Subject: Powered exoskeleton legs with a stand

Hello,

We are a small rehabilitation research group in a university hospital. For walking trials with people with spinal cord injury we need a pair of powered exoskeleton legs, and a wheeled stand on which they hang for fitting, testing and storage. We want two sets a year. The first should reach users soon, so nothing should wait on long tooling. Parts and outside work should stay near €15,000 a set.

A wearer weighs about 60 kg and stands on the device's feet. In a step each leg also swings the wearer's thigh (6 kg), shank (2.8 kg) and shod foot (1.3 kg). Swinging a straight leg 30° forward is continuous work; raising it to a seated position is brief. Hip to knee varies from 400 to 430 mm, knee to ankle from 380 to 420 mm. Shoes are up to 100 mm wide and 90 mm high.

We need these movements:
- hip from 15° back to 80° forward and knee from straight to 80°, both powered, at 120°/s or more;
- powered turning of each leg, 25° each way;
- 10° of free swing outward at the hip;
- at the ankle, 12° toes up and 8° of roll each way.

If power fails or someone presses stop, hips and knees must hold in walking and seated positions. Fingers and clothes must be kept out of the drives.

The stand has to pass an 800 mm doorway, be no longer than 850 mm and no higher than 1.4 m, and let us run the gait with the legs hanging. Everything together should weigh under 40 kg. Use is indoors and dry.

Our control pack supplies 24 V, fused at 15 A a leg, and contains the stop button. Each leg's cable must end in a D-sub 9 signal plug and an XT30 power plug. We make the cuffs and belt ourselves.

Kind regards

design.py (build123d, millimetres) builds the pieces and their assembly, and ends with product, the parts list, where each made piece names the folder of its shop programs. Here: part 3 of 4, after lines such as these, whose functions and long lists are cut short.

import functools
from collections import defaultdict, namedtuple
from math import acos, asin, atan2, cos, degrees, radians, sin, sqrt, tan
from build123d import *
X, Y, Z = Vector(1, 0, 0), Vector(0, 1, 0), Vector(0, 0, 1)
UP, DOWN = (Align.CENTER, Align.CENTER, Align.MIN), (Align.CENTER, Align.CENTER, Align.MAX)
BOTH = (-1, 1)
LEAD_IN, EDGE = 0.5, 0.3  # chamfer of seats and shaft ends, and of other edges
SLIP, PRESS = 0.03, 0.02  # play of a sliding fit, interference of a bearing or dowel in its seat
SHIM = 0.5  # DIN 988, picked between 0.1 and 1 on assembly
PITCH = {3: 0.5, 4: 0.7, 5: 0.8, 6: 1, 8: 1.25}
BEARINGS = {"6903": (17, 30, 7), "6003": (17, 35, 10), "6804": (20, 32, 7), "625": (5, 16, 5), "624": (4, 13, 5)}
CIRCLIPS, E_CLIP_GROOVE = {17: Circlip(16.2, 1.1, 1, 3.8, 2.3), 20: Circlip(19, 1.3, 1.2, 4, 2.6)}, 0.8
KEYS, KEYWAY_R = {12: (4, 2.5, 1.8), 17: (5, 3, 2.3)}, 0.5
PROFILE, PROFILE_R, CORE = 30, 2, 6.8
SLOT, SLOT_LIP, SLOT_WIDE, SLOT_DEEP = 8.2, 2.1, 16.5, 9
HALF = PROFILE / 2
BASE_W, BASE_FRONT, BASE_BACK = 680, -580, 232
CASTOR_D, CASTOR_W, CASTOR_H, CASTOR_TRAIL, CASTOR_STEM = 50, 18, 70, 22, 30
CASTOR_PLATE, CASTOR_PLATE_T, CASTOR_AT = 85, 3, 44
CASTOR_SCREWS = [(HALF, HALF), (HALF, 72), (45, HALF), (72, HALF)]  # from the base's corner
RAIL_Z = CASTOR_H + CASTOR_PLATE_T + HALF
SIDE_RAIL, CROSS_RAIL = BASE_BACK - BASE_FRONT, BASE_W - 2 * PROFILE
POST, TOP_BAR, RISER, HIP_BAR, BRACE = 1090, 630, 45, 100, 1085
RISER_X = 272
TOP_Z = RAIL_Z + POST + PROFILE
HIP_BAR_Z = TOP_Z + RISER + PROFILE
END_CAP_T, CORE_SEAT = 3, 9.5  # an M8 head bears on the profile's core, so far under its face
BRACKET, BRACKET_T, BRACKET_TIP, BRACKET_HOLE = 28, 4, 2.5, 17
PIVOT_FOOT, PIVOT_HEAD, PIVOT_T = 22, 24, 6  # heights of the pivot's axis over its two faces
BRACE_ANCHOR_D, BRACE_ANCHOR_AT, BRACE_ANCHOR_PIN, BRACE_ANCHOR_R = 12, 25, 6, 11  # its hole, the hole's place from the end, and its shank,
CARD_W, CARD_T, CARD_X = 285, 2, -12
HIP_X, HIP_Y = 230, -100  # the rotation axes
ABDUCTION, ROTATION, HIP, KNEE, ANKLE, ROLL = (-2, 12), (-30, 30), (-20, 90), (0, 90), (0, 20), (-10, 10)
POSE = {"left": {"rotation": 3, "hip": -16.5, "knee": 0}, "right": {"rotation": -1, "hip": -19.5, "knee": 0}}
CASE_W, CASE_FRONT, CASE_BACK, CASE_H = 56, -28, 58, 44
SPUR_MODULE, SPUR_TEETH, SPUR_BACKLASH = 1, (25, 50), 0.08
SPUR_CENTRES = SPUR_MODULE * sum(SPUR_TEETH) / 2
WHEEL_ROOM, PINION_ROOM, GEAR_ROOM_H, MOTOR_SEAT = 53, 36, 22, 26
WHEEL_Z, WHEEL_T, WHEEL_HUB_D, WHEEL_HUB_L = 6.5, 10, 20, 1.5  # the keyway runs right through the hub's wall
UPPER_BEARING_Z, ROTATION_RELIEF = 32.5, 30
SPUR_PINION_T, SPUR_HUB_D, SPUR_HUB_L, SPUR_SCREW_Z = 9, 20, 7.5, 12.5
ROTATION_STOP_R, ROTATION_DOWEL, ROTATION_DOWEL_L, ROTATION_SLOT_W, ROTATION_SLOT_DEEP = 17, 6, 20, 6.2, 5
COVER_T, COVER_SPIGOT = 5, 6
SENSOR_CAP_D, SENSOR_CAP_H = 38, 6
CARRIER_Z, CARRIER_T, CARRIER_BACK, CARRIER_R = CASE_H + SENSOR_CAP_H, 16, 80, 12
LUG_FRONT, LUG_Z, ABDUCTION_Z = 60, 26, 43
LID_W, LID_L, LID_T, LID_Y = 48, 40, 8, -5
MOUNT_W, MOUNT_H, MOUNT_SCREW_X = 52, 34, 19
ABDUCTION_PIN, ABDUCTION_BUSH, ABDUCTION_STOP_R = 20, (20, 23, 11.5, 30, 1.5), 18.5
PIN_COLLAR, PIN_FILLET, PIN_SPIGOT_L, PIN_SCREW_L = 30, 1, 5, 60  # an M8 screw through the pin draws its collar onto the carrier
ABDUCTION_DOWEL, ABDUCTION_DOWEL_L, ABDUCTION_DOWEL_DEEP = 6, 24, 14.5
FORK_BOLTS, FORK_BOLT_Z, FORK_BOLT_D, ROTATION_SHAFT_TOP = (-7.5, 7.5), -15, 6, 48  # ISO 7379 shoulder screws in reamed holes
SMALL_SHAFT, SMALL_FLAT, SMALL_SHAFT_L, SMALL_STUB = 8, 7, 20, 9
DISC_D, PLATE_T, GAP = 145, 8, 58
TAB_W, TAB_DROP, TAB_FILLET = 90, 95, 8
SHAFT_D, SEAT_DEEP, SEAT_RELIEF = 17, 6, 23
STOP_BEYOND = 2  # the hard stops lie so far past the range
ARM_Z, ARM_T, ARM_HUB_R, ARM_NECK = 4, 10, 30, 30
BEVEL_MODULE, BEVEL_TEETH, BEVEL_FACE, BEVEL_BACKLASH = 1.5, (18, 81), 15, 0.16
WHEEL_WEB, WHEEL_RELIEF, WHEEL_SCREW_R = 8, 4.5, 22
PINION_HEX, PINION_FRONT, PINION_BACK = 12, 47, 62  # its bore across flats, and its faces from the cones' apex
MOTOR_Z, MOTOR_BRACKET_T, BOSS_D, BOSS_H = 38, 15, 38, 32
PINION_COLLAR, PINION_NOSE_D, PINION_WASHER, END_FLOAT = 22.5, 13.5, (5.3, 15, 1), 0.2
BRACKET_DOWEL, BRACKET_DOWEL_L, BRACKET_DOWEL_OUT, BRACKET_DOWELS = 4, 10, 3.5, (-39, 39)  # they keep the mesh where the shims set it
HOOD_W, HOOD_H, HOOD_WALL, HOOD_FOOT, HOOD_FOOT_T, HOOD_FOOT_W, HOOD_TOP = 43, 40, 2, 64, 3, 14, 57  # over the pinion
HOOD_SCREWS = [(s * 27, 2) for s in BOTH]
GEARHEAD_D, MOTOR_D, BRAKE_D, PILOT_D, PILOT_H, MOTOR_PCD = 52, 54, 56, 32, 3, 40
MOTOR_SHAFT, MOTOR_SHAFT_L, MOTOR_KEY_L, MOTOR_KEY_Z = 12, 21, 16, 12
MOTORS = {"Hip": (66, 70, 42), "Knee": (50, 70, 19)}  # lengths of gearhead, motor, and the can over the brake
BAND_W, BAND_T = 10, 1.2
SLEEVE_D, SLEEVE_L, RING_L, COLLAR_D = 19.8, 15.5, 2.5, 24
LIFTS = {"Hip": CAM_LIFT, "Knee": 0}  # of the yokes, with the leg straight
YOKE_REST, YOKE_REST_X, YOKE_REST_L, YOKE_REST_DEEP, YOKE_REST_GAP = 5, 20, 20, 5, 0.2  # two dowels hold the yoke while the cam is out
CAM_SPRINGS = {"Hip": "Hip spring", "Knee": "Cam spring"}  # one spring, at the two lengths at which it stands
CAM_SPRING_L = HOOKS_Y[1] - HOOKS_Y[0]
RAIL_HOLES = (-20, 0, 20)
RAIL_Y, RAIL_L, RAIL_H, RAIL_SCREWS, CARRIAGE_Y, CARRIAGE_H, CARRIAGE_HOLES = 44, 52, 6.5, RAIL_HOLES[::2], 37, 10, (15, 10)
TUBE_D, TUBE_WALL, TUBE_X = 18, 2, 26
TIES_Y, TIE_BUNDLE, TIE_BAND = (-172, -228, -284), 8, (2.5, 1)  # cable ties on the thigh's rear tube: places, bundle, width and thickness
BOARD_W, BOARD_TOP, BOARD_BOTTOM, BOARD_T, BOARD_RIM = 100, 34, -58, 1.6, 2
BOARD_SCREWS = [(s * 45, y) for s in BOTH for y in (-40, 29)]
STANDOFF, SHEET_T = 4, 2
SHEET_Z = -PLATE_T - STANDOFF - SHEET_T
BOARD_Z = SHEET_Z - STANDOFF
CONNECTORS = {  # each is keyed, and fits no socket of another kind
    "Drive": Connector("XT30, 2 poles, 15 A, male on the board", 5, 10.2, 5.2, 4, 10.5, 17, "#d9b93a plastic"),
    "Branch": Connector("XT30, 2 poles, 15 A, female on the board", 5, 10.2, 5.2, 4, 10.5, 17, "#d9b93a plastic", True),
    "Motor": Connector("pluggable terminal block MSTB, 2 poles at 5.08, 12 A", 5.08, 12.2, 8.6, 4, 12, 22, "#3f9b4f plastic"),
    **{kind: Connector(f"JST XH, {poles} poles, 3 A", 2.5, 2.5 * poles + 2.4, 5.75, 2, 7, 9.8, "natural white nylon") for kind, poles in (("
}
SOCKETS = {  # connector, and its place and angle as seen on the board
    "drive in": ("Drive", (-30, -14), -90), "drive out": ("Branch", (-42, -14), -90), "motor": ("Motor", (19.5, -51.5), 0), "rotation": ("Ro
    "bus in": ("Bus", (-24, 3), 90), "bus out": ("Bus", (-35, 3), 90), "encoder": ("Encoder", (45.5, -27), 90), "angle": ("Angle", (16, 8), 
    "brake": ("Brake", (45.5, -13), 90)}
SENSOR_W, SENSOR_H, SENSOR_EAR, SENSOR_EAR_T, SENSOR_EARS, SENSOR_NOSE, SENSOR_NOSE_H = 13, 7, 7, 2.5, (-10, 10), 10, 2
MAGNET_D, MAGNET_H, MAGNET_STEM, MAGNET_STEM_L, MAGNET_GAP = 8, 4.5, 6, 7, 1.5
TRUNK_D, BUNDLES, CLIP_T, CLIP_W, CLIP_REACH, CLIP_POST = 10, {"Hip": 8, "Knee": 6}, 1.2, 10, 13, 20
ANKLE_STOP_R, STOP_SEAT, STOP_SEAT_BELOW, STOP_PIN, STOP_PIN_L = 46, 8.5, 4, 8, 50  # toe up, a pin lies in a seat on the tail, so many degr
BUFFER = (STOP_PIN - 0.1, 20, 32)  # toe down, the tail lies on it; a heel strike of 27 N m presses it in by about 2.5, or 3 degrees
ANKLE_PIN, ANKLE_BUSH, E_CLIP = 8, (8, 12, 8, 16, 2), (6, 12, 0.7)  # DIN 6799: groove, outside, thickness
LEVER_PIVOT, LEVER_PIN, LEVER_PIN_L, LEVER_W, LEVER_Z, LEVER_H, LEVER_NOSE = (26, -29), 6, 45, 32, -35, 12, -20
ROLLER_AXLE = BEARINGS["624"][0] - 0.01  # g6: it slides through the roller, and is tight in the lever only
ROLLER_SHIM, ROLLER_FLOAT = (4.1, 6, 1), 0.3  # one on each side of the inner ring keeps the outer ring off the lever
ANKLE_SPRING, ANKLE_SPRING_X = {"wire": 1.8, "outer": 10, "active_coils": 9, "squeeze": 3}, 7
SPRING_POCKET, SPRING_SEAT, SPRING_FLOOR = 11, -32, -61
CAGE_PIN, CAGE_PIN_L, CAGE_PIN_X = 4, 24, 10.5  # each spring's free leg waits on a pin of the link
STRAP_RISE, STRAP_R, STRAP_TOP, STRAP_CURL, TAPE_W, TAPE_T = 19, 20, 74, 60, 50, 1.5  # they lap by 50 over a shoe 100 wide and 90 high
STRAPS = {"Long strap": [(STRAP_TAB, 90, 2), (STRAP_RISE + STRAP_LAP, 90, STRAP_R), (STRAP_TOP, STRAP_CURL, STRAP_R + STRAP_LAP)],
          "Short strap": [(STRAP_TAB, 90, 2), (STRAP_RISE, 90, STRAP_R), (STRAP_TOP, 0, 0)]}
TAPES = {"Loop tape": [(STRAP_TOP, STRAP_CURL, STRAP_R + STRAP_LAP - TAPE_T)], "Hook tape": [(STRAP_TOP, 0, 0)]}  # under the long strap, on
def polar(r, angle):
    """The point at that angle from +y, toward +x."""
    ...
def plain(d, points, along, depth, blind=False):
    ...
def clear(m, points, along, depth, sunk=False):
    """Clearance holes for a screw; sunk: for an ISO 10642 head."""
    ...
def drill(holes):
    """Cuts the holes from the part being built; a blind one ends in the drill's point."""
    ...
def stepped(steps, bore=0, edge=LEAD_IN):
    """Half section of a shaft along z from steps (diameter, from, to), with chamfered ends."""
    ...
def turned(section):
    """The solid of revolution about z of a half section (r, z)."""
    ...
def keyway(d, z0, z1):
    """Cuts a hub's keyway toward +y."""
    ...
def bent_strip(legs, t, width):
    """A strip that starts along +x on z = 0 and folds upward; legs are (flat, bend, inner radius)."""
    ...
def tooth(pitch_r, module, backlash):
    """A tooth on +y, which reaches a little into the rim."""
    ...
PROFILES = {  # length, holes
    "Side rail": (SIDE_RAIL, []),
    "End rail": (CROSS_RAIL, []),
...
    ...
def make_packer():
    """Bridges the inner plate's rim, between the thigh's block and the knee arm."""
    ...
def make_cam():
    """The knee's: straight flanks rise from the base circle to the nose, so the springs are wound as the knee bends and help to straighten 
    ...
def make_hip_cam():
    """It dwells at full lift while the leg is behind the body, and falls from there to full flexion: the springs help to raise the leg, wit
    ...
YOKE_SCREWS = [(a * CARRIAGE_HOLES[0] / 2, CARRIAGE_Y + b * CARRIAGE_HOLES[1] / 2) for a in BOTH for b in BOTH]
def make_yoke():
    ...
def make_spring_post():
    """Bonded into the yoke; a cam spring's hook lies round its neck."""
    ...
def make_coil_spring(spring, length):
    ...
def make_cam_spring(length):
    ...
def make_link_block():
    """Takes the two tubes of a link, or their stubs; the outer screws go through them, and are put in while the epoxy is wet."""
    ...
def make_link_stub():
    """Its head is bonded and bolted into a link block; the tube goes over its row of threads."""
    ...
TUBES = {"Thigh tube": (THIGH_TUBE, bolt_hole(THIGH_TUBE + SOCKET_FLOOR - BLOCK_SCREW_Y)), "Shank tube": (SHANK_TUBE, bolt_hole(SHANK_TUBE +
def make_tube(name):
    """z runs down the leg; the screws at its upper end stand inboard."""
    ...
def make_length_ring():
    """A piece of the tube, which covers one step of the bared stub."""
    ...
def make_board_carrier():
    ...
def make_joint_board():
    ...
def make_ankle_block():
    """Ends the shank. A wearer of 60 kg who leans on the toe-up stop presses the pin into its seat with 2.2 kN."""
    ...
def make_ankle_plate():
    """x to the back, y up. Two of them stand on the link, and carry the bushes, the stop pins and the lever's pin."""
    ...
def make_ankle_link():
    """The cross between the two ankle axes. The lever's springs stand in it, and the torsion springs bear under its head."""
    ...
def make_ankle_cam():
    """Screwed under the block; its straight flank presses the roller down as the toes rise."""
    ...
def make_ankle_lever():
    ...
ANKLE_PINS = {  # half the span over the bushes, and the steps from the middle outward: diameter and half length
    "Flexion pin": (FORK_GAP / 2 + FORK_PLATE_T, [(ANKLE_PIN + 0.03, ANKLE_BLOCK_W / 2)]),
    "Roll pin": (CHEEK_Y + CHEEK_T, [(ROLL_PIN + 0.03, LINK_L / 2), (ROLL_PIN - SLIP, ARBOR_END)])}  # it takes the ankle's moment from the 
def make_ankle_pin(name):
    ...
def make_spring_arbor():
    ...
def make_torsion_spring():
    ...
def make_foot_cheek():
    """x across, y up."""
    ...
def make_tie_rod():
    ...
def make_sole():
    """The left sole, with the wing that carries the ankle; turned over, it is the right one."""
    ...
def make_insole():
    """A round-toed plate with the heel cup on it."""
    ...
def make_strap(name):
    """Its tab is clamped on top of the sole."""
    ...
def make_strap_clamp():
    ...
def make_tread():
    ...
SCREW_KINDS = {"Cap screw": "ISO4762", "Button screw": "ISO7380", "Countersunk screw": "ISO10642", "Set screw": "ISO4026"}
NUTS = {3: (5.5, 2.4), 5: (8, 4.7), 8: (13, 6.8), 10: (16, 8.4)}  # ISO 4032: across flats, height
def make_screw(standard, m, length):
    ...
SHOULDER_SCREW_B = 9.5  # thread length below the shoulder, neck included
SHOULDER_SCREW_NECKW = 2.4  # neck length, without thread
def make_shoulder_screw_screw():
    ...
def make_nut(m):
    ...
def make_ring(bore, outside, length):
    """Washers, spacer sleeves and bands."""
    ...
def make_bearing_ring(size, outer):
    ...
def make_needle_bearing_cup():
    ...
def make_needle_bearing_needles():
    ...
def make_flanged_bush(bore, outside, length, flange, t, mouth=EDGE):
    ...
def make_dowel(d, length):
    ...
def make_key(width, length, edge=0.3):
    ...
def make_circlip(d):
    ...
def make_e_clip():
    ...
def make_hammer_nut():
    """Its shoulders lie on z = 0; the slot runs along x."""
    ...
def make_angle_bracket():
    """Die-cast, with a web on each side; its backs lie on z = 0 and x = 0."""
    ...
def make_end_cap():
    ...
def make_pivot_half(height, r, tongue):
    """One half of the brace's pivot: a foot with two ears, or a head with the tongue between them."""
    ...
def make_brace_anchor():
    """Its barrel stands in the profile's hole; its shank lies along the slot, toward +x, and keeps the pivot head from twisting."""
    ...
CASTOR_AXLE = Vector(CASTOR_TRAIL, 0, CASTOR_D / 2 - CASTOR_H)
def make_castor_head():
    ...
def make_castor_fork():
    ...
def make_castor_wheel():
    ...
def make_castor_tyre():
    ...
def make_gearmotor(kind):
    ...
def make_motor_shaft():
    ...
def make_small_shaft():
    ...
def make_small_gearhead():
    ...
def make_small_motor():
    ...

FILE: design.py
def make_bevel_gear(teeth, mate, front, back, bore, phase, holes=(), relief=0, hexagon=False):
    """The cones' apex is the origin, and the gear lies toward +z; a tooth stands at phase degrees from +y."""
    cone, r = atan2(teeth, mate), BEVEL_MODULE * teeth / 2
    outer, dedendum = r / sin(cone), 1.25 * BEVEL_MODULE
    toe = 1 - BEVEL_FACE / outer
    root = Vector(r - dedendum * cos(cone), outer * cos(cone) + dedendum * sin(cone))
    heel, nose = root * 1.003, root * (toe - 0.003)
    back_cone = Plane((0, 0, outer / cos(cone)), x_dir=X, z_dir=(0, sin(cone), cos(cone)))
    section = back_cone * tooth(r / cos(cone), BEVEL_MODULE, BEVEL_BACKLASH).face()
    one = Solid.make_loft([section.outer_wire(), section.scale(toe, about=(0, 0, 0)).outer_wire()], ruled=True)
    with BuildPart() as gear:
        hub = [(ARM_HUB_R, back), (ARM_HUB_R + relief, back - relief)] if relief else []
        add(turned([(bore / 2, back), *hub, (heel.X, back - relief), (heel.X, heel.Y), (nose.X, nose.Y), (nose.X - 0.3, front), (bore / 2, front)]))
        if hexagon:
            with BuildSketch():
                RegularPolygon(bore / 2, 6, major_radius=False)
            extrude(amount=back, mode=Mode.SUBTRACT)
        else:
            keyway(bore, 0, back)
        drill(holes)
    return gear.part.solid().fuse(*[one.rotate(Axis.Z, phase + 360 * k / teeth) for k in range(teeth)])

def make_bevel_wheel():
    holes = clear(5, [(x, y, MOTOR_Z - COLLAR_Z) for x, y in WHEEL_SCREWS], Z, WHEEL_WEB)
    return make_bevel_gear(*BEVEL_TEETH[::-1], MOTOR_Z - COLLAR_Z, MOTOR_Z - ARM_Z - ARM_T, SHAFT_D, 180, holes, WHEEL_RELIEF)


def make_bevel_pinion():
    return make_bevel_gear(*BEVEL_TEETH, PINION_FRONT, PINION_BACK, PINION_HEX, 180 / BEVEL_TEETH[0], hexagon=True)


def rail_section(length, play):
    w, n, h = 4.5 + play, 3.7 + play, RAIL_H
    side = [(w, -play), (w, 0.45 * h), (n, 0.58 * h), (n, 0.68 * h), (w, 0.8 * h), (w, h + play)]
    with BuildPart(mode=Mode.PRIVATE) as bar:
        with BuildSketch(Plane.XZ):
            Polygon(*side, *[(-x, z) for x, z in side[::-1]], align=None)
        extrude(amount=length / 2, both=True)
    return bar.part


def make_guide_rail():
    with BuildPart() as rail:
        add(rail_section(RAIL_L, 0))
        drill(plain(4, [(0, y, 0) for y in RAIL_HOLES], Z, RAIL_H))
    return rail.part


CARRIAGE_THREADS = [(x, y - CARRIAGE_Y) for x, y in YOKE_SCREWS]


def make_guide_carriage():
    with BuildPart() as carriage:
        with Locations((0, 0, 2)):
            Box(20, 18.9, CARRIAGE_H - 2, align=UP)
            Box(19.4, 28.9, CARRIAGE_H - 2.4, align=UP)  # end caps
        add(rail_section(RAIL_L, 0.1), mode=Mode.SUBTRACT)
        drill(plain(3, [(x, y, CARRIAGE_H) for x, y in CARRIAGE_THREADS], -Z, 3))
    return carriage.part


def make_angle_sensor():
    """It is screwed onto z = 0, with its nose toward +z; three wires leave it toward +y."""
    with BuildPart() as sensor:
        with BuildSketch():
            SlotCenterToCenter(SENSOR_EARS[1] - SENSOR_EARS[0], SENSOR_EAR, rotation=90)
        extrude(amount=-SENSOR_EAR_T)
        with BuildSketch():
            RectangleRounded(SENSOR_W, SENSOR_W, 2)
        extrude(amount=-SENSOR_H)
        Cylinder(SENSOR_NOSE / 2, SENSOR_NOSE_H, align=UP)
        drill(plain(3.2, [(0, y, 0) for y in SENSOR_EARS], -Z, SENSOR_EAR_T))
    return sensor.part


def make_sensor_magnet():
    return turned(stepped([(MAGNET_STEM, -MAGNET_STEM_L, 0), (MAGNET_D, 0, MAGNET_H)], edge=EDGE))


def make_connector(kind, plug):
    """A socket that stands on z = 0, or the plug in it; a cut corner keys the pair."""
    sizes = CONNECTORS[kind]
    shrouded = plug == sizes.female
    walls = 1.6 if shrouded else 1.6 - 2 * PRESS
    with BuildSketch(Plane.XY.offset(sizes.floor)) as nose:
        Rectangle(sizes.length - walls, sizes.width - walls)
        chamfer(nose.vertices().group_by(Axis.X)[0].sort_by(Axis.Y)[0], 1.2)
    low, high = (sizes.floor if shrouded else sizes.high, sizes.mated) if plug else (0, sizes.high if shrouded else sizes.floor)
    with BuildPart() as half:
        with Locations((0, 0, low)):
            Box(sizes.length, sizes.width, high - low, align=UP)
        extrude(nose.sketch, sizes.high - sizes.floor, mode=Mode.SUBTRACT if shrouded else Mode.ADD)
    return half.part


def make_cable_clip(d):
    """A closed nylon P-clip on z = 0; the cable runs along y, the screw stands at +x."""
    with BuildPart() as clip:
        with BuildSketch(Plane.XZ):
            Rectangle(CLIP_REACH + 5, 2 * CLIP_T, align=(Align.MIN, Align.MIN))
            with Locations((0, d / 2 + CLIP_T)):
                Circle(d / 2 + CLIP_T)
                Circle(d / 2, mode=Mode.SUBTRACT)
        extrude(amount=CLIP_W / 2, both=True)
        drill(clear(4, [(CLIP_REACH, 0, 0)], Z, 2 * CLIP_T))
    return clip.part


def make_clip_post():
    with BuildPart() as post:
        with BuildSketch():
            RegularPolygon(3.5, 6, major_radius=False, rotation=30)
            Circle(2, mode=Mode.SUBTRACT)
        extrude(amount=CLIP_POST)
    return post.part


TIE_REACH = (TUBE_D + TIE_BUNDLE) / 2


def make_cable_tie():
    """Drawn round a tube on the z axis and the wires beside it, toward +x; its head lies behind the wires."""
    width, t = TIE_BAND
    lean = degrees(acos((TUBE_D - TIE_BUNDLE) / 2 / TIE_REACH))
    with BuildPart() as tie:
        with BuildSketch():
            for grown, mode in ((t, Mode.ADD), (0, Mode.SUBTRACT)):
                big, small = TUBE_D / 2 + grown, TIE_BUNDLE / 2 + grown
                flanks = [(Vector(polar(big, 90 + s * lean)), X * TIE_REACH + Vector(polar(small, 90 + s * lean))) for s in BOTH]
                with BuildLine():
                    for flank in flanks:
                        Line(*flank)
                    ThreePointArc(flanks[0][0], (-big, 0), flanks[1][0])
                    ThreePointArc(flanks[0][1], (TIE_REACH + small, 0), flanks[1][1])
                make_face(mode=mode)
        extrude(amount=width / 2, both=True)
        with Locations((TIE_REACH + TIE_BUNDLE / 2 + t / 2, 0, 0)):
            Box(3.5, 4.5, 4.5, align=(Align.MIN, Align.CENTER, Align.CENTER))
    return tie.part


def make_signal_plug():
    """D-sub 9 in a metal hood; the cable enters at the origin."""
    with BuildPart() as plug:
        with BuildSketch(Plane.XZ) as hood:
            Polygon((-7, 0), (-7, -8), (-16, -20), (-16, -38), (16, -38), (16, -20), (7, -8), (7, 0), align=None)
            fillet(hood.vertices(), 1.5)
        extrude(amount=7.5, both=True)
        with BuildSketch(Plane.XY.offset(-38)) as shell:
            Trapezoid(18, 9, 80)
            fillet(shell.vertices(), 2)
        extrude(amount=-6)
        with Locations((12.5, 0, -38), (-12.5, 0, -38)):
            Cylinder(1.4, 5, align=DOWN)  # locking screws
    return plug.part


def make_power_plug():
    """XT30; the wires enter at the origin."""
    with BuildPart() as plug:
        with BuildSketch() as body:
            Rectangle(10.2, 5.2)
            chamfer(body.vertices().group_by(Axis.X)[0], 1.5)
        extrude(amount=-16)
    return plug.part


# ================================================================ the list of pieces

ALUMINIUM, HARD_ALUMINIUM, STEEL = "aluminium 6061-T6", "aluminium 7075-T6", "steel C45"
shapes, pieces = {}, {}


def made(name, maker, material, finish, *sizes, **more):
    shapes[name] = functools.partial(maker, *sizes)
    pieces[name] = {"folder": name.lower().replace(" ", "_"), "material": material, "finish": finish, **more}


def bought(name, sold_as, maker, *sizes, **more):
    shapes[name] = functools.partial(maker, *sizes)
    pieces[name] = {"bought": sold_as, **more}


def thread(d, start, end, male=False, pitch=None):
    return {"male": male, "d": d, "pitch": pitch or PITCH[d], "from": list(start), "to": list(end)}


for name in PROFILES:
    made(name, make_profile, "aluminium 6063-T6", "aluminium", name)
made("Castor plate", make_castor_plate, "mild steel S235", "zinc steel")
made("Name card", make_name_card, "acrylic", "white plastic")
made("Hip mount", make_hip_mount, ALUMINIUM, "aluminium")
made("Abduction pin", make_abduction_pin, "alloy steel 42CrMo4", "blackened steel")
made("Hip carrier", make_hip_carrier, HARD_ALUMINIUM, "#8f8d8a anodised aluminium")
made("Sensor lid", make_sensor_lid, ALUMINIUM, "aluminium")
made("Gear case", make_gear_case, ALUMINIUM, "#24408e anodised aluminium")
made("Case cover", make_case_cover, ALUMINIUM, "aluminium")
made("Sensor cap", make_sensor_cap, "acetal (POM)", "white plastic")
made("Rotation shaft", make_rotation_shaft, "alloy steel 42CrMo4", "steel")
made("Spur wheel", make_spur_wheel, STEEL, "steel")
made("Spur pinion", make_spur_pinion, STEEL, "steel")
for letter, hand in HANDS.items():
    made(f"Inner plate {letter}", make_inner_plate, ALUMINIUM, "aluminium", hand)
    made(f"Outer plate {letter}", make_outer_plate, ALUMINIUM, "aluminium", hand)
made("Spacer", make_spacer, "alloy steel 42CrMo4", "nickel")
made("Spring anchor", make_spacer, "stainless steel 303", "stainless steel", True)
made("Motor bracket", make_motor_bracket, ALUMINIUM, "aluminium")
for letter, hand in HANDS.items():
    made(f"Gear hood {letter}", make_gear_hood, "PA12", "black plastic", hand)
made("Pinion shaft", make_pinion_shaft, "case-hardening steel 16MnCr5", "ground steel")
made("Joint shaft", make_joint_shaft, STEEL, "steel")
made("Shaft sleeve", make_sleeve, "stainless steel 303", "stainless steel", SLEEVE_L)
made("Shaft ring", make_sleeve, "stainless steel 303", "stainless steel", RING_L)
made("Hip arm", make_hip_arm, HARD_ALUMINIUM, "aluminium")
made("Knee arm", make_knee_arm, HARD_ALUMINIUM, "aluminium")
made("Packer", make_packer, ALUMINIUM, "aluminium")
made("Cam", make_cam, "case-hardening steel 16MnCr5", "blackened steel")
made("Hip cam", make_hip_cam, "case-hardening steel 16MnCr5", "blackened steel")
made("Yoke", make_yoke, HARD_ALUMINIUM, "aluminium")
made("Spring post", make_spring_post, "stainless steel 303", "stainless steel")
for kind, name in CAM_SPRINGS.items():
    made(name, make_cam_spring, "spring steel", "blackened steel", CAM_SPRING_L + LIFTS[kind])
made("Link block", make_link_block, ALUMINIUM, "aluminium")
made("Link stub", make_link_stub, HARD_ALUMINIUM, "aluminium")
made("Length ring", make_length_ring, ALUMINIUM, "aluminium")
for name in TUBES:
    made(name, make_tube, ALUMINIUM, "aluminium", name)
made("Board carrier", make_board_carrier, "aluminium 5052-H32", "aluminium")
made("Joint board", make_joint_board, "FR4", "green")
made("Ankle block", make_ankle_block, ALUMINIUM, "aluminium")
made("Ankle plate", make_ankle_plate, ALUMINIUM, "aluminium")
made("Ankle link", make_ankle_link, HARD_ALUMINIUM, "aluminium")
made("Ankle cam", make_ankle_cam, "case-hardening steel 16MnCr5", "blackened steel")
made("Ankle lever", make_ankle_lever, HARD_ALUMINIUM, "black anodised aluminium")
made("Ankle spring", make_coil_spring, "spring steel", "blackened steel", ANKLE_SPRING, SPRING_SEAT - SPRING_FLOOR)
for name in ANKLE_PINS:
    made(name, make_ankle_pin, "alloy steel 42CrMo4", "blackened steel", name)
made("Spring arbor", make_spring_arbor, "acetal (POM)", "black plastic")
made("Torsion spring", make_torsion_spring, "spring steel", "blackened steel")
made("Foot cheek", make_foot_cheek, ALUMINIUM, "aluminium")
made("Tie rod", make_tie_rod, "alloy steel 42CrMo4", "nickel")
made("Sole", make_sole, HARD_ALUMINIUM, "aluminium")
made("Insole", make_insole, "PETG", "#c9cbcb plastic")
for name in STRAPS:
    made(name, make_strap, "leather", "#a8744a leather", name)
made("Strap clamp", make_strap_clamp, ALUMINIUM, "aluminium")
made("Tread", make_tread, "rubber", "grey rubber")

bought("Hammer nut", "hammer nut for profile 30, slot 8, M6, steel", make_hammer_nut, material="mild steel", finish="zinc steel", grams=3.2, threads=[thread(6, (0, 0, 1.6), (0, 0, -4.2))])
bought("Angle bracket", "die-cast angle bracket 28 x 28 for profile 30", make_angle_bracket, material="aluminium A380", finish="#8e9094 aluminium", grams=20)
bought("End cap", "end cap for profile 30 x 30", make_end_cap, material="PA6", finish="black plastic", grams=3)
bought("Pivot foot", "pivot joint foot for profile 30", make_pivot_half, PIVOT_FOOT, 13, False, material="zinc", finish="aluminium", grams=65)
bought("Pivot head", "pivot joint head for profile 30", make_pivot_half, PIVOT_HEAD, 11, True, material="zinc", finish="aluminium", grams=75)
bought("Brace anchor", "anti-twist anchor for profile 30, slot 8, barrel 12", make_brace_anchor, material="mild steel", finish="blackened steel", grams=11)
CASTOR = f"swivel castor 50 x 18, stem M10 x {CASTOR_STEM}, brake, 40 kg"
bought("Castor head", CASTOR, make_castor_head, material="zinc steel", finish="zinc steel", grams=46, threads=[thread(10, (0, 0, 0), (0, 0, CASTOR_STEM), True, 1.5)])
bought("Castor fork", CASTOR, make_castor_fork, material="zinc steel", finish="zinc steel", grams=72)
bought("Castor wheel", CASTOR, make_castor_wheel, material="PP", finish="light grey plastic", grams=12)
bought("Castor tyre", CASTOR, make_castor_tyre, material="rubber", finish="black rubber", grams=22)
for kind, grams in (("Hip", 1690), ("Knee", 1390)):
    unit = f"planetary gear motor 52 mm, {sum(MOTORS[kind])} long, 24 V 150 W, 43:1, 115 rpm, 9 N m (18 N m for short times), keyed shaft, encoder, spring-applied brake 0.3 N m (24 V 5 W)"
    bought(f"{kind} motor", unit, make_gearmotor, kind, material="steel", finish="#2e3133 paint", grams=grams, threads=[thread(5, (x, y, 0), (x, y, -9.4)) for x, y in MOTOR_SCREWS])
    bought(f"{kind} motor shaft", unit, make_motor_shaft, material=STEEL, finish="steel", grams=27)
bought("Motor band", "hook and loop cable tie 10 mm", make_ring, MOTOR_D, MOTOR_D + 2 * BAND_T, BAND_W, material="PA6", finish="#d0d0cb plastic", grams=2, flexible=True)
SMALL_MOTOR = "planetary gear motor 36 mm with a rear shaft end, 24 V, 60 rpm, 3 N m"
bought("Rotation motor", SMALL_MOTOR, make_small_motor, material="zinc steel", finish="zinc steel", grams=215)
bought("Rotation gearhead", SMALL_MOTOR, make_small_gearhead, material="steel and zinc", finish="steel", grams=182,
       threads=[thread(3, (x, y - SPUR_CENTRES, 0), (x, y - SPUR_CENTRES, -7)) for x, y in SMALL_MOTOR_SCREWS])
bought("Rotation motor shaft", SMALL_MOTOR, make_small_shaft, material=STEEL, finish="steel", grams=11)
bought("Bevel wheel", f"straight bevel gear, module {BEVEL_MODULE}, {BEVEL_TEETH[1]} teeth, bore {SHAFT_D} with keyway, hardened teeth", make_bevel_wheel, material=STEEL, finish="blackened steel", grams=565)
bought("Bevel pinion", f"straight bevel gear, module {BEVEL_MODULE}, {BEVEL_TEETH[0]} teeth, hexagon bore {PINION_HEX}, hardened teeth", make_bevel_pinion, material=STEEL, finish="blackened steel", grams=38)
GUIDE = f"profile rail and carriage miniature 9, standard, {RAIL_L} long, tapped from below, 1.86 kN"
bought("Guide rail", GUIDE, make_guide_rail, material="bearing steel", finish="ground steel", grams=21, threads=[thread(4, (0, y, 0), (0, y, RAIL_H)) for y in RAIL_HOLES])
bought("Guide carriage", GUIDE, make_guide_carriage, material="bearing steel", finish="ground steel", grams=16, threads=[thread(3, (x, y, CARRIAGE_H), (x, y, CARRIAGE_H - 3)) for x, y in CARRIAGE_THREADS])
bought("Angle sensor", "contactless magnetic angle sensor, 360 degrees, 12 bit, 5 V, output 0.5 to 4.5 V", make_angle_sensor, material="PA6", finish="black plastic", grams=4)
bought("Sensor magnet", "diametric magnet in a brass holder, stem 6", make_sensor_magnet, material="brass", finish="brass", grams=3.5)
for kind, sizes in CONNECTORS.items():
    for half in ("socket", "plug"):
        bought(f"{kind} {half}", f"{half} of {sizes.sold_as}", make_connector, kind, half == "plug", material="PA6", finish=sizes.finish, grams=round(sizes.length * sizes.width * sizes.mated / 900, 1))
NEEDLES = "drawn cup needle bearing HK2012, 20 x 26 x 12"
bought("Needle bearing cup", NEEDLES, make_needle_bearing_cup, material="case-hardened sheet steel", finish="steel", grams=7.7)
bought("Needle bearing needles", NEEDLES, make_needle_bearing_needles, material="bearing steel", finish="ground steel", grams=6.3)
for size in BEARINGS:
    bought(f"Bearing {size} inner ring", f"BEARING {size}", make_bearing_ring, size, False)
    bought(f"Bearing {size} outer ring", f"BEARING {size}", make_bearing_ring, size, True)
bought("Abduction bush", "flanged plain bush 20 x 23 x 11.5, flange 30 x 1.5, plastic", make_flanged_bush, *ABDUCTION_BUSH, PIN_FILLET, material="filled pa6 with solid lubricant", finish="dark grey plastic", grams=2.3)
bought("Ankle bush", "flanged sintered bush 8 x 12 x 8, flange 16 x 2", make_flanged_bush, *ANKLE_BUSH, material="sintered bronze", finish="bronze", grams=4.5)
for d, clip in CIRCLIPS.items():
    bought(f"Circlip {d}", f"shaft circlip DIN 471 {d} x {clip.thick}, groove {clip.groove} x {clip.width}", make_circlip, d, material="spring steel", finish="blackened spring steel",
           grams=round(d * clip.thick / 20, 1), flexible=True)
bought("Pin clip", f"DIN6799 {E_CLIP[0]}", make_e_clip)
for width, length in ((5, 10), (5, 16), (4, MOTOR_KEY_L)):
    bought(f"Key {width}x{length}", f"parallel key DIN6885 A {width} x {width} x {length}, steel C45", make_key, width, length, material=STEEL, finish="bright steel", grams=round(width**2 * length * 0.0072, 1))
for d, length in ((ABDUCTION_DOWEL, ABDUCTION_DOWEL_L), (ROTATION_DOWEL, ROTATION_DOWEL_L), (YOKE_REST, YOKE_REST_L), (STOP_PIN, STOP_PIN_L), (CAGE_PIN, CAGE_PIN_L)):
    bought(f"Stop pin {d}x{length}", f"hardened dowel pin ISO 8734 {d} m6 x {length}", make_dowel, d, length, material="bearing steel 100Cr6, hardened", finish="ground steel", grams=round(d**2 * length * 0.0061, 1))
for bore, outside in ((14, 20), (SHAFT_D, 24)):
    bought(f"Shim {bore}", f"shim ring {bore} x {outside} x {SHIM}, steel, DIN 988", make_ring, bore + 0.05, outside, SHIM, material="steel strip, cold rolled", finish="steel", grams=round(bore / 20, 1))
bought("Shoulder screw", "shoulder screw 6 x 20, M5, ISO 7379, 12.9", make_shoulder_screw_screw, material="alloy steel 12.9", finish="blackened steel", grams=8.2,
       threads=[thread(5, (0, 0, -SHOULDER_SCREW_NECKW), (0, 0, -SHOULDER_SCREW_B), True)])
for d, length in ((LEVER_PIN, LEVER_PIN_L), (BRACKET_DOWEL, BRACKET_DOWEL_L)):
    bought(f"Dowel {d}x{length}", f"ISO2338 {d}x{length}", make_dowel, d, length)
bought(f"Dowel 4x{LEVER_W}", f"hardened dowel pin 4 g6 x {LEVER_W}, ground", make_dowel, ROLLER_AXLE, LEVER_W, material="bearing steel 100Cr6, hardened", finish="ground steel", grams=3.1)
bought("Shim 4", "shim ring 4 x 6 x 1, steel", make_ring, *ROLLER_SHIM, material="steel strip, cold rolled", finish="steel", grams=0.1)
for m in NUTS:
    bought(f"Nut M{m}", f"ISO4032 M{m}", make_nut, m)
bought("Heel buffer", "polyurethane sleeve for an 8 mm pin, 20 x 32, 80 Shore A", make_ring, *BUFFER, material="polyurethane rubber", finish="black rubber", grams=10)
bought("Washer M5", "large or penny washer ISO7093 M5, 15 x 1, zinc steel", make_ring, *PINION_WASHER, material="mild steel", finish="zinc steel", grams=1.2)
bought("Board sleeve", "round spacer M3 x 4, bore 3.2, outside 6, nylon", make_ring, 3.2, 6, STANDOFF, material="PA6", finish="natural white nylon", grams=0.1)
BAR_SLEEVE = (8.4, 14, 10)
bought("Bar sleeve", "steel spacer sleeve for M8, 14 outside, 10 long", make_ring, *BAR_SLEEVE, material="mild steel", finish="zinc steel", grams=7.7)
bought("Carrier spacer", "round spacer M5 x 6, bore 5.3, outside 10, steel", make_ring, 5.3, 10, SENSOR_CAP_H, material="mild steel", finish="blackened steel", grams=2.7)
bought("Cable clip", "nylon P-clip 10 mm, 10 wide, M4, black", make_cable_clip, TRUNK_D, material="PA6", finish="black plastic", grams=0.9, flexible=True)
for d in BUNDLES.values():
    bought(f"Wire clip {d}", f"nylon P-clip {d} mm, 10 wide, M4, black", make_cable_clip, d, material="PA6", finish="black plastic", grams=0.7, flexible=True)
bought("Clip post", f"hexagon standoff M4 x {CLIP_POST}, female-female, 7 across flats, brass", make_clip_post, material="brass", finish="nickel", grams=5.5, threads=[thread(4, (0, 0, 0), (0, 0, CLIP_POST))])
for name, legs in TAPES.items():
    bought(name, f"sew-on {name.lower()}, {TAPE_W} wide", bent_strip, legs, TAPE_T, TAPE_W, material="PA6", finish="#a8744a plastic", grams=1.5, flexible=True)
bought("Cable tie", "cable tie 2.5 x 100, nylon, 80 N", make_cable_tie, material="pa66", finish="natural white nylon", grams=0.3, flexible=True)
bought("Signal plug", "D-sub 9 plug with metal hood, 5 A", make_signal_plug, material="zinc", finish="#a9a9a6 zinc", grams=32)
bought("Power plug", "XT30 plug, 2 poles, 15 A, 30 A peak", make_power_plug, material="PA6", finish="#d8d2c4 plastic", grams=2)


# ================================================================ placing the copies

WORLD = Location()
places, bodies = defaultdict(list), defaultdict(list, stand=[])
joins, joints, stops, couples, followers, springs, drives, cables, tools = ([] for _ in range(9))


def on(frame, at=(0, 0, 0), z=Z, x=None):
    """A place within a frame."""
    return frame * Location(Plane(at, x_dir=x, z_dir=z))


def point(frame, at=(0, 0, 0)):
    return [round(v, 4) for v in (frame * Pos(Vector(at))).position]


def way(frame, direction):
    return [round(v, 6) for v in (frame * Pos(direction)).position - frame.position]


def place(name, body, at):
    places[name].append(at)
    bodies[body].append(copy := f"{name}-{len(places[name])}")
    return copy


def put(copies, frame=None, comes=None, travel=40):
    """A step of the order of assembly."""
    step = {"put": [copies] if isinstance(copies, str) else list(copies)}
    return step | {"from": way(frame, comes), "travel": travel} if frame else step


def group(name, steps, frame=None, comes=None, travel=40):
    """What is built aside, and the step that brings it in."""
    return [{"group": name, "steps": steps}, put("@" + name, frame, comes, travel)]


def join(how, first, *others):
    joins.extend([first, other, how] for other in others)


def screws(kind, m, length, body, frame, points, along, dark=False):
    """Screws that go in along that way, with their heads at the points; gives their step. On the legs, every screw and nut is set with medium thread locker."""
    name = f"{kind} M{m}x{length}"
    bought(name, f"{SCREW_KINDS[kind]} M{m}x{length}", make_screw, SCREW_KINDS[kind], m, length, finish="blackened steel" if dark or kind in ("Cap screw", "Set screw") else "stainless steel")
    return put([place(name, body, on(frame, p, -along)) for p in points], frame, -along, length + 8)


def bearing(size, at, shaft, housing):
    """Both rings. Shaft and housing are each (body, copy); a ring is pressed onto or into its copy, and slides or runs free where that is None."""
    # A shaft's press seat is k5, a few thousandths over the nominal size at which it is drawn and ground
    rings = [place(f"Bearing {size} {ring} ring", body, at) for ring, (body, _) in (("inner", shaft), ("outer", housing))]
    joins.extend([ring, copy, "press"] for ring, (_, copy) in zip(rings, (shaft, housing)) if copy)
    return rings


def circlip(d, body, at, shaft):
    """Snapped into that shaft's groove from its end; gives its step."""
    join("snap", ring := place(f"Circlip {d}", body, at), shaft)
    return put(ring, at, Z, 15)


def joint(name, parent, child, frame, axis, span=None, kind="hinge", **more):
    joints.append({"name": name, "type": kind, "on": parent, "moves": child, "at": point(frame), "axis": way(frame, axis), **({"range": list(span)} if span else {}), **more})

def stand():
    """Gives the steps that build the stand, and each side's hip mount."""
    bars, ways = {}, {}

    def bar(key, name, start, along, x):
        bars[key], ways[key] = [put(place(name, "stand", on(WORLD, start, along, x)))], (Vector(start) + along * (PROFILES[name][0] / 2), along, PROFILES[name][0])
        return bars[key][0]["put"][0]

    def bolt(key, faces, normal, t, kind="Button screw", length=12):
        """Hammer nuts in that bar's slot, and the step of their screws."""
        middle, along, span = ways[key]
        nearer = along if (Vector(faces[0]) - middle).dot(along) > 0 else -along
        bars[key].append(put([place("Hammer nut", "stand", on(WORLD, Vector(p) - normal * SLOT_LIP, normal, along)) for p in faces], WORLD, nearer, span))
        return screws(kind, 6, length, "stand", WORLD, [Vector(p) + normal * t for p in faces], -normal) | {"travel": length + 35}

    def bracket(corner, first, a, second, b):
        """An angle bracket between the face with normal a of one bar and the face with normal b of another."""
        copy = place("Angle bracket", "stand", on(WORLD, corner, a, b))
        return [put(copy, WORLD, (a + b).normalized(), 40), bolt(first, [Vector(corner) + b * BRACKET_HOLE], a, BRACKET_T), bolt(second, [Vector(corner) + a * BRACKET_HOLE], b, BRACKET_T)]

    def caps(copy, middle, along, length):
        ends = [place("End cap", "stand", on(WORLD, Vector(middle) + along * (s * length / 2), along * s, Z)) for s in BOTH]
        join("press", copy, *ends)
        return [put(cap, WORLD, along * s, 15) for cap, s in zip(ends, BOTH)]

    bring = lambda key, comes=Z: group(key, bars[key], WORLD, comes, 60)
    edge, under = BASE_W / 2, RAIL_Z - HALF
    sides = {s: bar(f"side rail {s:+}", "Side rail", (s * (edge - HALF), BASE_FRONT, RAIL_Z), Y, X) for s in BOTH}
    for key, name, y in (("front rail", "End rail", BASE_FRONT + HALF), ("back rail", "End rail", BASE_BACK - HALF), ("middle rail", "Middle rail", 0)):
        bar(key, name, (-CROSS_RAIL / 2, y, RAIL_Z), X, -Y)
    bar("post", "Post", (0, 0, RAIL_Z + HALF), Z, X)
    top_bar = bar("top bar", "Top bar", (-TOP_BAR / 2, 0, TOP_Z), X, -Y)
    order = [*group("side rail -1", bars["side rail -1"]), *[step for key in ("front rail", "middle rail", "back rail", "side rail +1") for step in bring(key)]]

    for (s, end), trail in {(-1, 1): -55, (1, 1): -25, (-1, -1): 115, (1, -1): 50}.items():
        corner = Vector(s * edge, BASE_FRONT if end > 0 else BASE_BACK, under)
        inward = lambda p, q: corner + Vector(-s * p, end * q)
        order.append(put(place("Castor plate", "stand", on(WORLD, corner - Z * (CASTOR_PLATE_T / 2), -s * end * Z, -s * X)), WORLD, -Z, 20))
        order.append(bolt(f"side rail {s:+}", [inward(HALF, q) for q in (CASTOR_SCREWS[0][1], CASTOR_SCREWS[1][1])], -Z, CASTOR_PLATE_T, length=10))
        order.append(bolt("front rail" if end > 0 else "back rail", [inward(p, q) for p, q in CASTOR_SCREWS[2:]], -Z, CASTOR_PLATE_T, length=10))
        castor = f"{'front' if end > 0 else 'back'} {'left' if s > 0 else 'right'} castor"
        at = Pos(inward(CASTOR_AT, CASTOR_AT) - Z * CASTOR_PLATE_T) * Rot(0, 0, trail)
        parts = [place(f"Castor {part}", body, at) for part, body in (("head", "stand"), ("fork", castor), ("wheel", castor + " wheel"), ("tyre", castor + " wheel"))]
        joint(castor, "stand", castor, at, Z)
        joint(castor + " wheel", castor, castor + " wheel", at * Pos(CASTOR_AXLE), Y)
        order += [put(parts, WORLD, -Z, CASTOR_STEM + 10), put(place("Nut M10", "stand", at * Pos(0, 0, CASTOR_PLATE_T)), WORLD, Z, 40)]
    for s in BOTH:
        order += bracket((s * (edge - PROFILE), -HALF, RAIL_Z), "middle rail", -Y, f"side rail {s:+}", -s * X)
        order += caps(sides[s], (s * (edge - HALF), (BASE_FRONT + BASE_BACK) / 2, RAIL_Z), Y, SIDE_RAIL)
    order += [*bring("post"), screws("Button screw", 8, 35, "stand", WORLD, [(0, 0, under + CORE_SEAT)], Z), *bracket((-HALF, 0, RAIL_Z + HALF), "middle rail", Z, "post", -X),
              *bring("top bar"), screws("Button screw", 8, 35, "stand", WORLD, [(0, 0, TOP_Z + HALF - CORE_SEAT)], -Z)]
    for s in BOTH:
        order += bracket((s * HALF, 0, TOP_Z - HALF), "top bar", -Z, "post", s * X)

    low, span = Vector(0, BASE_FRONT + HALF, RAIL_Z + HALF + PIVOT_FOOT), BRACE + 2 * PIVOT_HEAD
    run = -HALF - PIVOT_FOOT - low.Y
    along = Vector(0, run, sqrt(span**2 - run**2)) / span
    high = low + along * span
    for key, pivot, normal in (("front rail", low, Z), ("post", high, -Y)):
        order += [put(place("Pivot foot", "stand", on(WORLD, pivot - normal * PIVOT_FOOT, normal, X)), WORLD, normal, 20), bolt(key, [pivot - normal * PIVOT_FOOT], normal, BRACKET_T, "Cap screw")]
    bar("brace", "Brace", low + along * PIVOT_HEAD, along, X)
    front = X.cross(along)
    for pivot, out in ((low, -along), (high, along)):
        anchor = place("Brace anchor", "stand", on(WORLD, pivot - out * (PIVOT_HEAD + BRACE_ANCHOR_AT) + front * BRACE_ANCHOR_R, front, out))
        bars["brace"] += [put(anchor, WORLD, front, 15), put(place("Pivot head", "stand", on(WORLD, pivot - out * PIVOT_HEAD, out, X)), WORLD, out, 20),
                          screws("Cap screw", 8, 20, "stand", WORLD, [pivot - out * (PIVOT_HEAD - PIVOT_T)], -out)]
    order += [*bring("brace", front), screws("Button screw", 8, 40, "stand", WORLD, [p - X * HALF for p in (low, high)], X),
              put([place("Nut M8", "stand", on(WORLD, p + X * HALF, X)) for p in (low, high)], WORLD, X, 20)]

    mounts = {}
    for s, side in ((1, "left"), (-1, "right")):
        riser, hip_bar, x = f"{side} riser", f"{side} hip bar", s * RISER_X
        bar(riser, "Riser", (x, 0, TOP_Z + HALF), Z, X)
        copy = bar(hip_bar, "Hip bar", (x + s * HALF, 0, HIP_BAR_Z), -s * X, -s * Y)
        at = on(WORLD, (s * HIP_X, 0, HIP_BAR_Z - HALF - MOUNT_H / 2), Z, s * X)
        mount = place("Hip mount", "stand", at)
        bushes = [place("Abduction bush", "stand", on(at, Y * (end * HALF), Y * end)) for end in BOTH]
        join("press", mount, *bushes)
        fixing = bolt(hip_bar, [(s * HIP_X + dx, 0, HIP_BAR_Z - HALF) for dx, _, _ in MOUNT_SCREWS], -Z, MOUNT_H, "Cap screw", 40)
        bars[hip_bar] += [*group(f"{side} mount", [put(mount), *[put(bush, at, Y * end, 20) for bush, end in zip(bushes, BOTH)]], WORLD, -Z), fixing]
        order += [*bring(riser), screws("Button screw", 8, 35, "stand", WORLD, [(x, 0, TOP_Z - HALF + CORE_SEAT)], Z), *bracket((x + s * HALF, 0, TOP_Z + HALF), "top bar", Z, riser, s * X),
                  *bring(hip_bar), put(place("Bar sleeve", "stand", Pos(x, 0, HIP_BAR_Z + HALF - CORE_SEAT)), WORLD, Z, 20),
                  screws("Cap screw", 8, 45, "stand", WORLD, [(x, 0, HIP_BAR_Z + HALF - CORE_SEAT + BAR_SLEEVE[2])], -Z), *caps(copy, (x + s * (HALF - HIP_BAR / 2), 0, HIP_BAR_Z), X, HIP_BAR)]
        mounts[side] = mount
    card = place("Name card", "stand", on(WORLD, (CARD_X, HALF - 3, TOP_Z + HALF), Z, -Y))
    join("rests", card, top_bar)
    return [*order, *caps(top_bar, (0, 0, TOP_Z), X, TOP_BAR), put(card, WORLD, Z, 20)], mounts


def magnet(at, body, shaft):
    """The angle sensor's magnet, in the end of that shaft; gives its step."""
    join("glue", copy := place("Sensor magnet", body, at), shaft)  # with retaining compound; the zero is stored with the joint on its stop
    return put(copy, at, Z, 15)


def p_clip(name, body, at):
    """A P-clip and its screw; gives their steps."""
    return [put(place(name, body, at), at, Z, 20), screws("Button screw", 4, 8, body, at, [(CLIP_REACH, 0, 2 * CLIP_T)], -Z)]


def cover_clip(unit):
    return on(unit, (0, COVER_CLIP_Y, -COVER_T), -Z, Y)


def axis_clip(housing):
    return on(housing, Z * (SHEET_Z - CLIP_POST), -Z, X)


def sensor_frame(unit):
    return on(unit, Z * SENSOR_FLOOR, -Z, X)


def rotation_unit(side, s, unit, swivel):
    """The gear case with its motor and shaft, under the carrier. Gives its steps, its pin and a dowel that stops abduction."""
    fixed, moving, rotor = f"{side} hip unit", f"{side} hanger", f"{side} rotation pinion"
    ratio, pitch = SPUR_TEETH[1] / SPUR_TEETH[0], 360 / SPUR_TEETH[0]
    motor_at = on(unit, (0, SPUR_CENTRES, MOTOR_SEAT), -Z, X)
    turn = unit * Pos(0, SPUR_CENTRES, 0) * Rot(0, 0, (-ratio * s * POSE[side]["rotation"] + pitch / 2) % pitch - pitch / 2)
    case, cover, shaft = place("Gear case", fixed, unit), place("Case cover", fixed, unit), place("Rotation shaft", moving, swivel)
    motor = [place("Rotation motor", fixed, motor_at), place("Rotation motor shaft", rotor, on(turn, Z * MOTOR_SEAT, -Z, Y))]
    pinion, wheel = place("Spur pinion", rotor, turn * Pos(0, 0, WHEEL_Z)), place("Spur wheel", moving, swivel * Pos(0, 0, WHEEL_Z))
    stop = place(f"Stop pin {ROTATION_DOWEL}x{ROTATION_DOWEL_L}", moving, swivel * Pos(0, -ROTATION_STOP_R, WHEEL_Z))
    join("press", wheel, stop)
    lower = bearing("6003", unit * Pos(0, 0, -COVER_T), (moving, None), (fixed, cover))
    upper = bearing("6003", unit * Pos(0, 0, UPPER_BEARING_Z), (moving, None), (fixed, case))
    stack = lambda name, z: put(place(name, moving, swivel * Pos(0, 0, z)), unit, Z, 60)
    spindle = [put(cover), put(lower, unit, -Z, 15), put(shaft, unit, -Z, 60),
               put(place("Key 5x10", moving, on(swivel, (0, SHAFT_D / 2 - KEYS[SHAFT_D][1], WHEEL_Z + WHEEL_T / 2), Y, Z)), swivel, Y, 10),
               *group(f"{side} spur wheel", [put(wheel), put(stop, unit, Z, 15)], unit, Z, 50), stack("Shim 17", WHEEL_Z + WHEEL_T), stack("Shaft sleeve", WHEEL_Z + WHEEL_T + SHIM)]
    carrier = place("Hip carrier", fixed, unit)
    pin = place("Abduction pin", fixed, on(unit, (0, CARRIER_BACK, ABDUCTION_Z), Y))
    dowels = [place("Stop pin 6x24", fixed, on(unit, (a * ABDUCTION_STOP_R, CARRIER_BACK - ABDUCTION_DOWEL_DEEP, ABDUCTION_Z), Y)) for a in BOTH]
    join("press", carrier, *dowels)
    carried = [put(carrier), put([pin, *dowels], unit, Y, 30), screws("Cap screw", 8, PIN_SCREW_L, fixed, unit, [(0, CARRIER_BACK + PIN_END, ABDUCTION_Z)], -Y),
               put(place("Angle sensor", fixed, sensor_frame(unit)), unit, Z, 20),
               screws("Cap screw", 3, 8, fixed, unit, [(0, y, SENSOR_FLOOR + SENSOR_EAR_T) for y in SENSOR_EARS], -Z)]
    steps = [put(case), put([place("Rotation gearhead", fixed, motor_at), *motor], unit, Z, 50), screws("Cap screw", 3, 10, fixed, unit, [(x, y, GEAR_ROOM_H) for x, y in SMALL_MOTOR_SCREWS], Z), put(pinion, unit, -Z, 30),
             screws("Set screw", 5, 6, rotor, turn, [(0, SMALL_FLAT - SMALL_SHAFT / 2 + 6, WHEEL_Z + SPUR_SCREW_Z)], -Y) | {"travel": 25},
             *group(f"{side} spindle", spindle, unit, -Z, 60), screws("Countersunk screw", 4, 12, fixed, unit, [h.at for h in COVER_HOLES], Z),
             put(upper, unit, Z, 25), stack("Shaft ring", ROTATION_CLIP - RING_L), circlip(SHAFT_D, moving, swivel * Pos(0, 0, ROTATION_CLIP), shaft),
             magnet(swivel * Pos(0, 0, ROTATION_SHAFT_TOP), moving, shaft), put(place("Sensor cap", fixed, unit * Pos(0, 0, CASE_H)), unit, Z, 20),
             put([place("Carrier spacer", fixed, unit * Pos(x, y, CASE_H)) for x, y in CARRIER_SCREWS], unit, Z, 20), *group(f"{side} carrier", carried, unit, Z, 110),
             screws("Cap screw", 5, 25, fixed, unit, [h.at for h in SUNK_HOLES], -Z), screws("Cap screw", 5, 30, fixed, unit, [(x, y, CARRIER_TOP) for x, y in REAR_SCREWS], -Z),
             put(place("Sensor lid", fixed, unit * Pos(0, 0, CARRIER_TOP)), unit, Z, 20),
             screws("Countersunk screw", 3, 14, fixed, unit, [(x, y, CARRIER_TOP + LID_T) for x, y in LID_SCREWS], -Z),
             *p_clip("Cable clip", fixed, on(unit, (s * CASE_W / 2, CLIP_SCREW[0] + CLIP_REACH, CLIP_SCREW[1]), s * X, -Y)),
             *p_clip(f"Wire clip {BUNDLES['Hip']}", fixed, cover_clip(unit))]
    name = f"{side} hip rotation"
    joint(name, fixed, moving, unit, s * Z, [a - POSE[side]["rotation"] for a in ROTATION])
    joint(rotor, fixed, rotor, turn, s * Z)
    couples.append({"follows": rotor, "drive": name, "ratio": -ratio, "between": [pinion, wheel]})
    stops.extend({"joint": name, "at": a + end * STOP_BEYOND - POSE[side]["rotation"], "between": [stop, case]} for a, end in zip(ROTATION, BOTH))
    drives.append({"joint": name, "by": motor, "rated": 5.7, "peak": 9, "speed": 150, "brake": False})  # 3 N m at 60 rpm through 2:1, 95% efficient
    return steps, pin, dowels[0]


def pinion_drive(kind, letter, housing, turned_by, body, rotor):
    """The motor bracket with its pinion, gearmotor and hood. Gives its steps, the motor and the pinion."""
    face = on(housing, (0, -TAB_DROP, MOTOR_Z), Y, X)
    turn = face * Rot(0, 0, turned_by)
    bracket, shaft = place("Motor bracket", body, face), place("Pinion shaft", rotor, turn)
    rings = bearing("6804", face * Pos(0, 0, PILOT_H), (rotor, shaft), (body, None))
    needles = [place(f"Needle bearing {part}", carried_by, face * Pos(0, 0, NEEDLE_Z)) for part, carried_by in (("cup", body), ("needles", rotor))]
    dowels = {into: [place(f"Dowel {BRACKET_DOWEL}x{BRACKET_DOWEL_L}", body, on(face, Vector(x, y, TAB_DROP + LINK_SCREW_Y) - into * BRACKET_DOWEL_OUT, into)) for x in BRACKET_DOWELS] for y, into in BRACKET_FACES}
    join("press", bracket, needles[0], *sum(dowels.values(), []))
    pinion = place("Bevel pinion", rotor, on(turn, Z * TAB_DROP, -Z, -X))
    motor = [place(f"{kind} motor", body, face), place(f"{kind} motor shaft", rotor, turn)]
    key = place(f"Key 4x{MOTOR_KEY_L}", rotor, on(turn, (0, MOTOR_SHAFT / 2 - KEYS[MOTOR_SHAFT][1], MOTOR_KEY_Z), Y, Z))
    band = place("Motor band", body, face * Pos(0, 0, -MOTORS[kind][0] - BAND_W))
    join("tie", band, motor[0])
    steps = [put(bracket), put(needles, face, -Z, 40), *[put(pair, face, -into, 15) for into, pair in dowels.items()], *group(rotor + " shaft", [put(shaft), put(rings, face, -Z, 15)], face, -Z, 60),
             *group(rotor + " motor", [put(motor), put(key, turn, Y, 10)], face, -Z, 35), screws("Cap screw", 5, 20, body, face, [(x, y, MOTOR_SCREW_SEAT) for x, y in MOTOR_SCREWS], -Z) | {"travel": 50},
             put(place("Shim 14", rotor, turn * Pos(0, 0, PINION_SEAT)), face, Z, 25), put(pinion, face, Z, 25), put(place("Washer M5", rotor, turn * Pos(0, 0, PINION_END)), face, Z, 10),
             screws("Button screw", 5, 10, rotor, turn, [(0, 0, PINION_END + PINION_WASHER[2])], -Z), put(band) | {"in_place": "wound"},
             put(place(f"Gear hood {letter}", body, housing), face, Z, 45), screws("Cap screw", 3, 8, body, face, [(x, y, MOTOR_BRACKET_T + HOOD_FOOT_T) for x, y in HOOD_SCREWS], -Z)]
    return steps, motor, pinion


def socket_frame(housing, name):
    _, at, angle = SOCKETS[name]
    return on(housing, Z * (BOARD_Z - BOARD_T), -Z, -X) * Pos(*at) * Rot(0, 0, angle)


def electronics(name, kind, body, housing):
    """Carrier, angle sensor, board with its plugs, and the clip that holds the wires on the joint's axis. Gives the steps."""
    at = lambda z: housing * Pos(0, 0, z)
    sleeves = lambda z: put([place("Board sleeve", body, housing * Pos(x, y, z)) for x, y in BOARD_SCREWS], housing, -Z, 20)
    sensor = [put(place("Board carrier", body, at(SHEET_Z))), put(place("Angle sensor", body, at(SHEET_Z)), housing, -Z, 10),
              screws("Cap screw", 3, 8, body, housing, [(0, y, SHEET_Z - SENSOR_EAR_T) for y in SENSOR_EARS], Z),
              put([place("Nut M3", body, housing * Pos(0, y, SHEET_Z + SHEET_T)) for y in SENSOR_EARS], housing, Z, 10),
              put(place("Clip post", body, housing * Pos(CLIP_REACH, 0, SHEET_Z - CLIP_POST)), housing, -Z, 10), screws("Button screw", 4, 8, body, housing, [(CLIP_REACH, 0, SHEET_Z + SHEET_T)], -Z)]
    board = place("Joint board", body, on(housing, Z * BOARD_Z, -Z, -X))
    sockets = {key: place(f"{connector} socket", body, socket_frame(housing, key)) for key, (connector, *_) in SOCKETS.items()}
    plugs = {key: place(f"{SOCKETS[key][0]} plug", body, socket_frame(housing, key)) for key in sockets if kind == "Hip" or key not in ("drive out", "bus out", "rotation")}
    join("solder", board, *sockets.values())
    for key, plug in plugs.items():
        join("press", sockets[key], plug)
    return [sleeves(-PLATE_T - STANDOFF), *group(f"{name} sensor", sensor, housing, -Z, 30), sleeves(BOARD_Z),
            *group(f"{name} board", [put(board), put(sockets.values(), housing, -Z, 10)], housing, -Z, 30),
            screws("Cap screw", 3, 16, body, housing, [(x, y, BOARD_Z - BOARD_T) for x, y in BOARD_SCREWS], Z), put(plugs.values(), housing, -Z, 15),
            *p_clip(f"Wire clip {BUNDLES[kind]}", body, axis_clip(housing))]
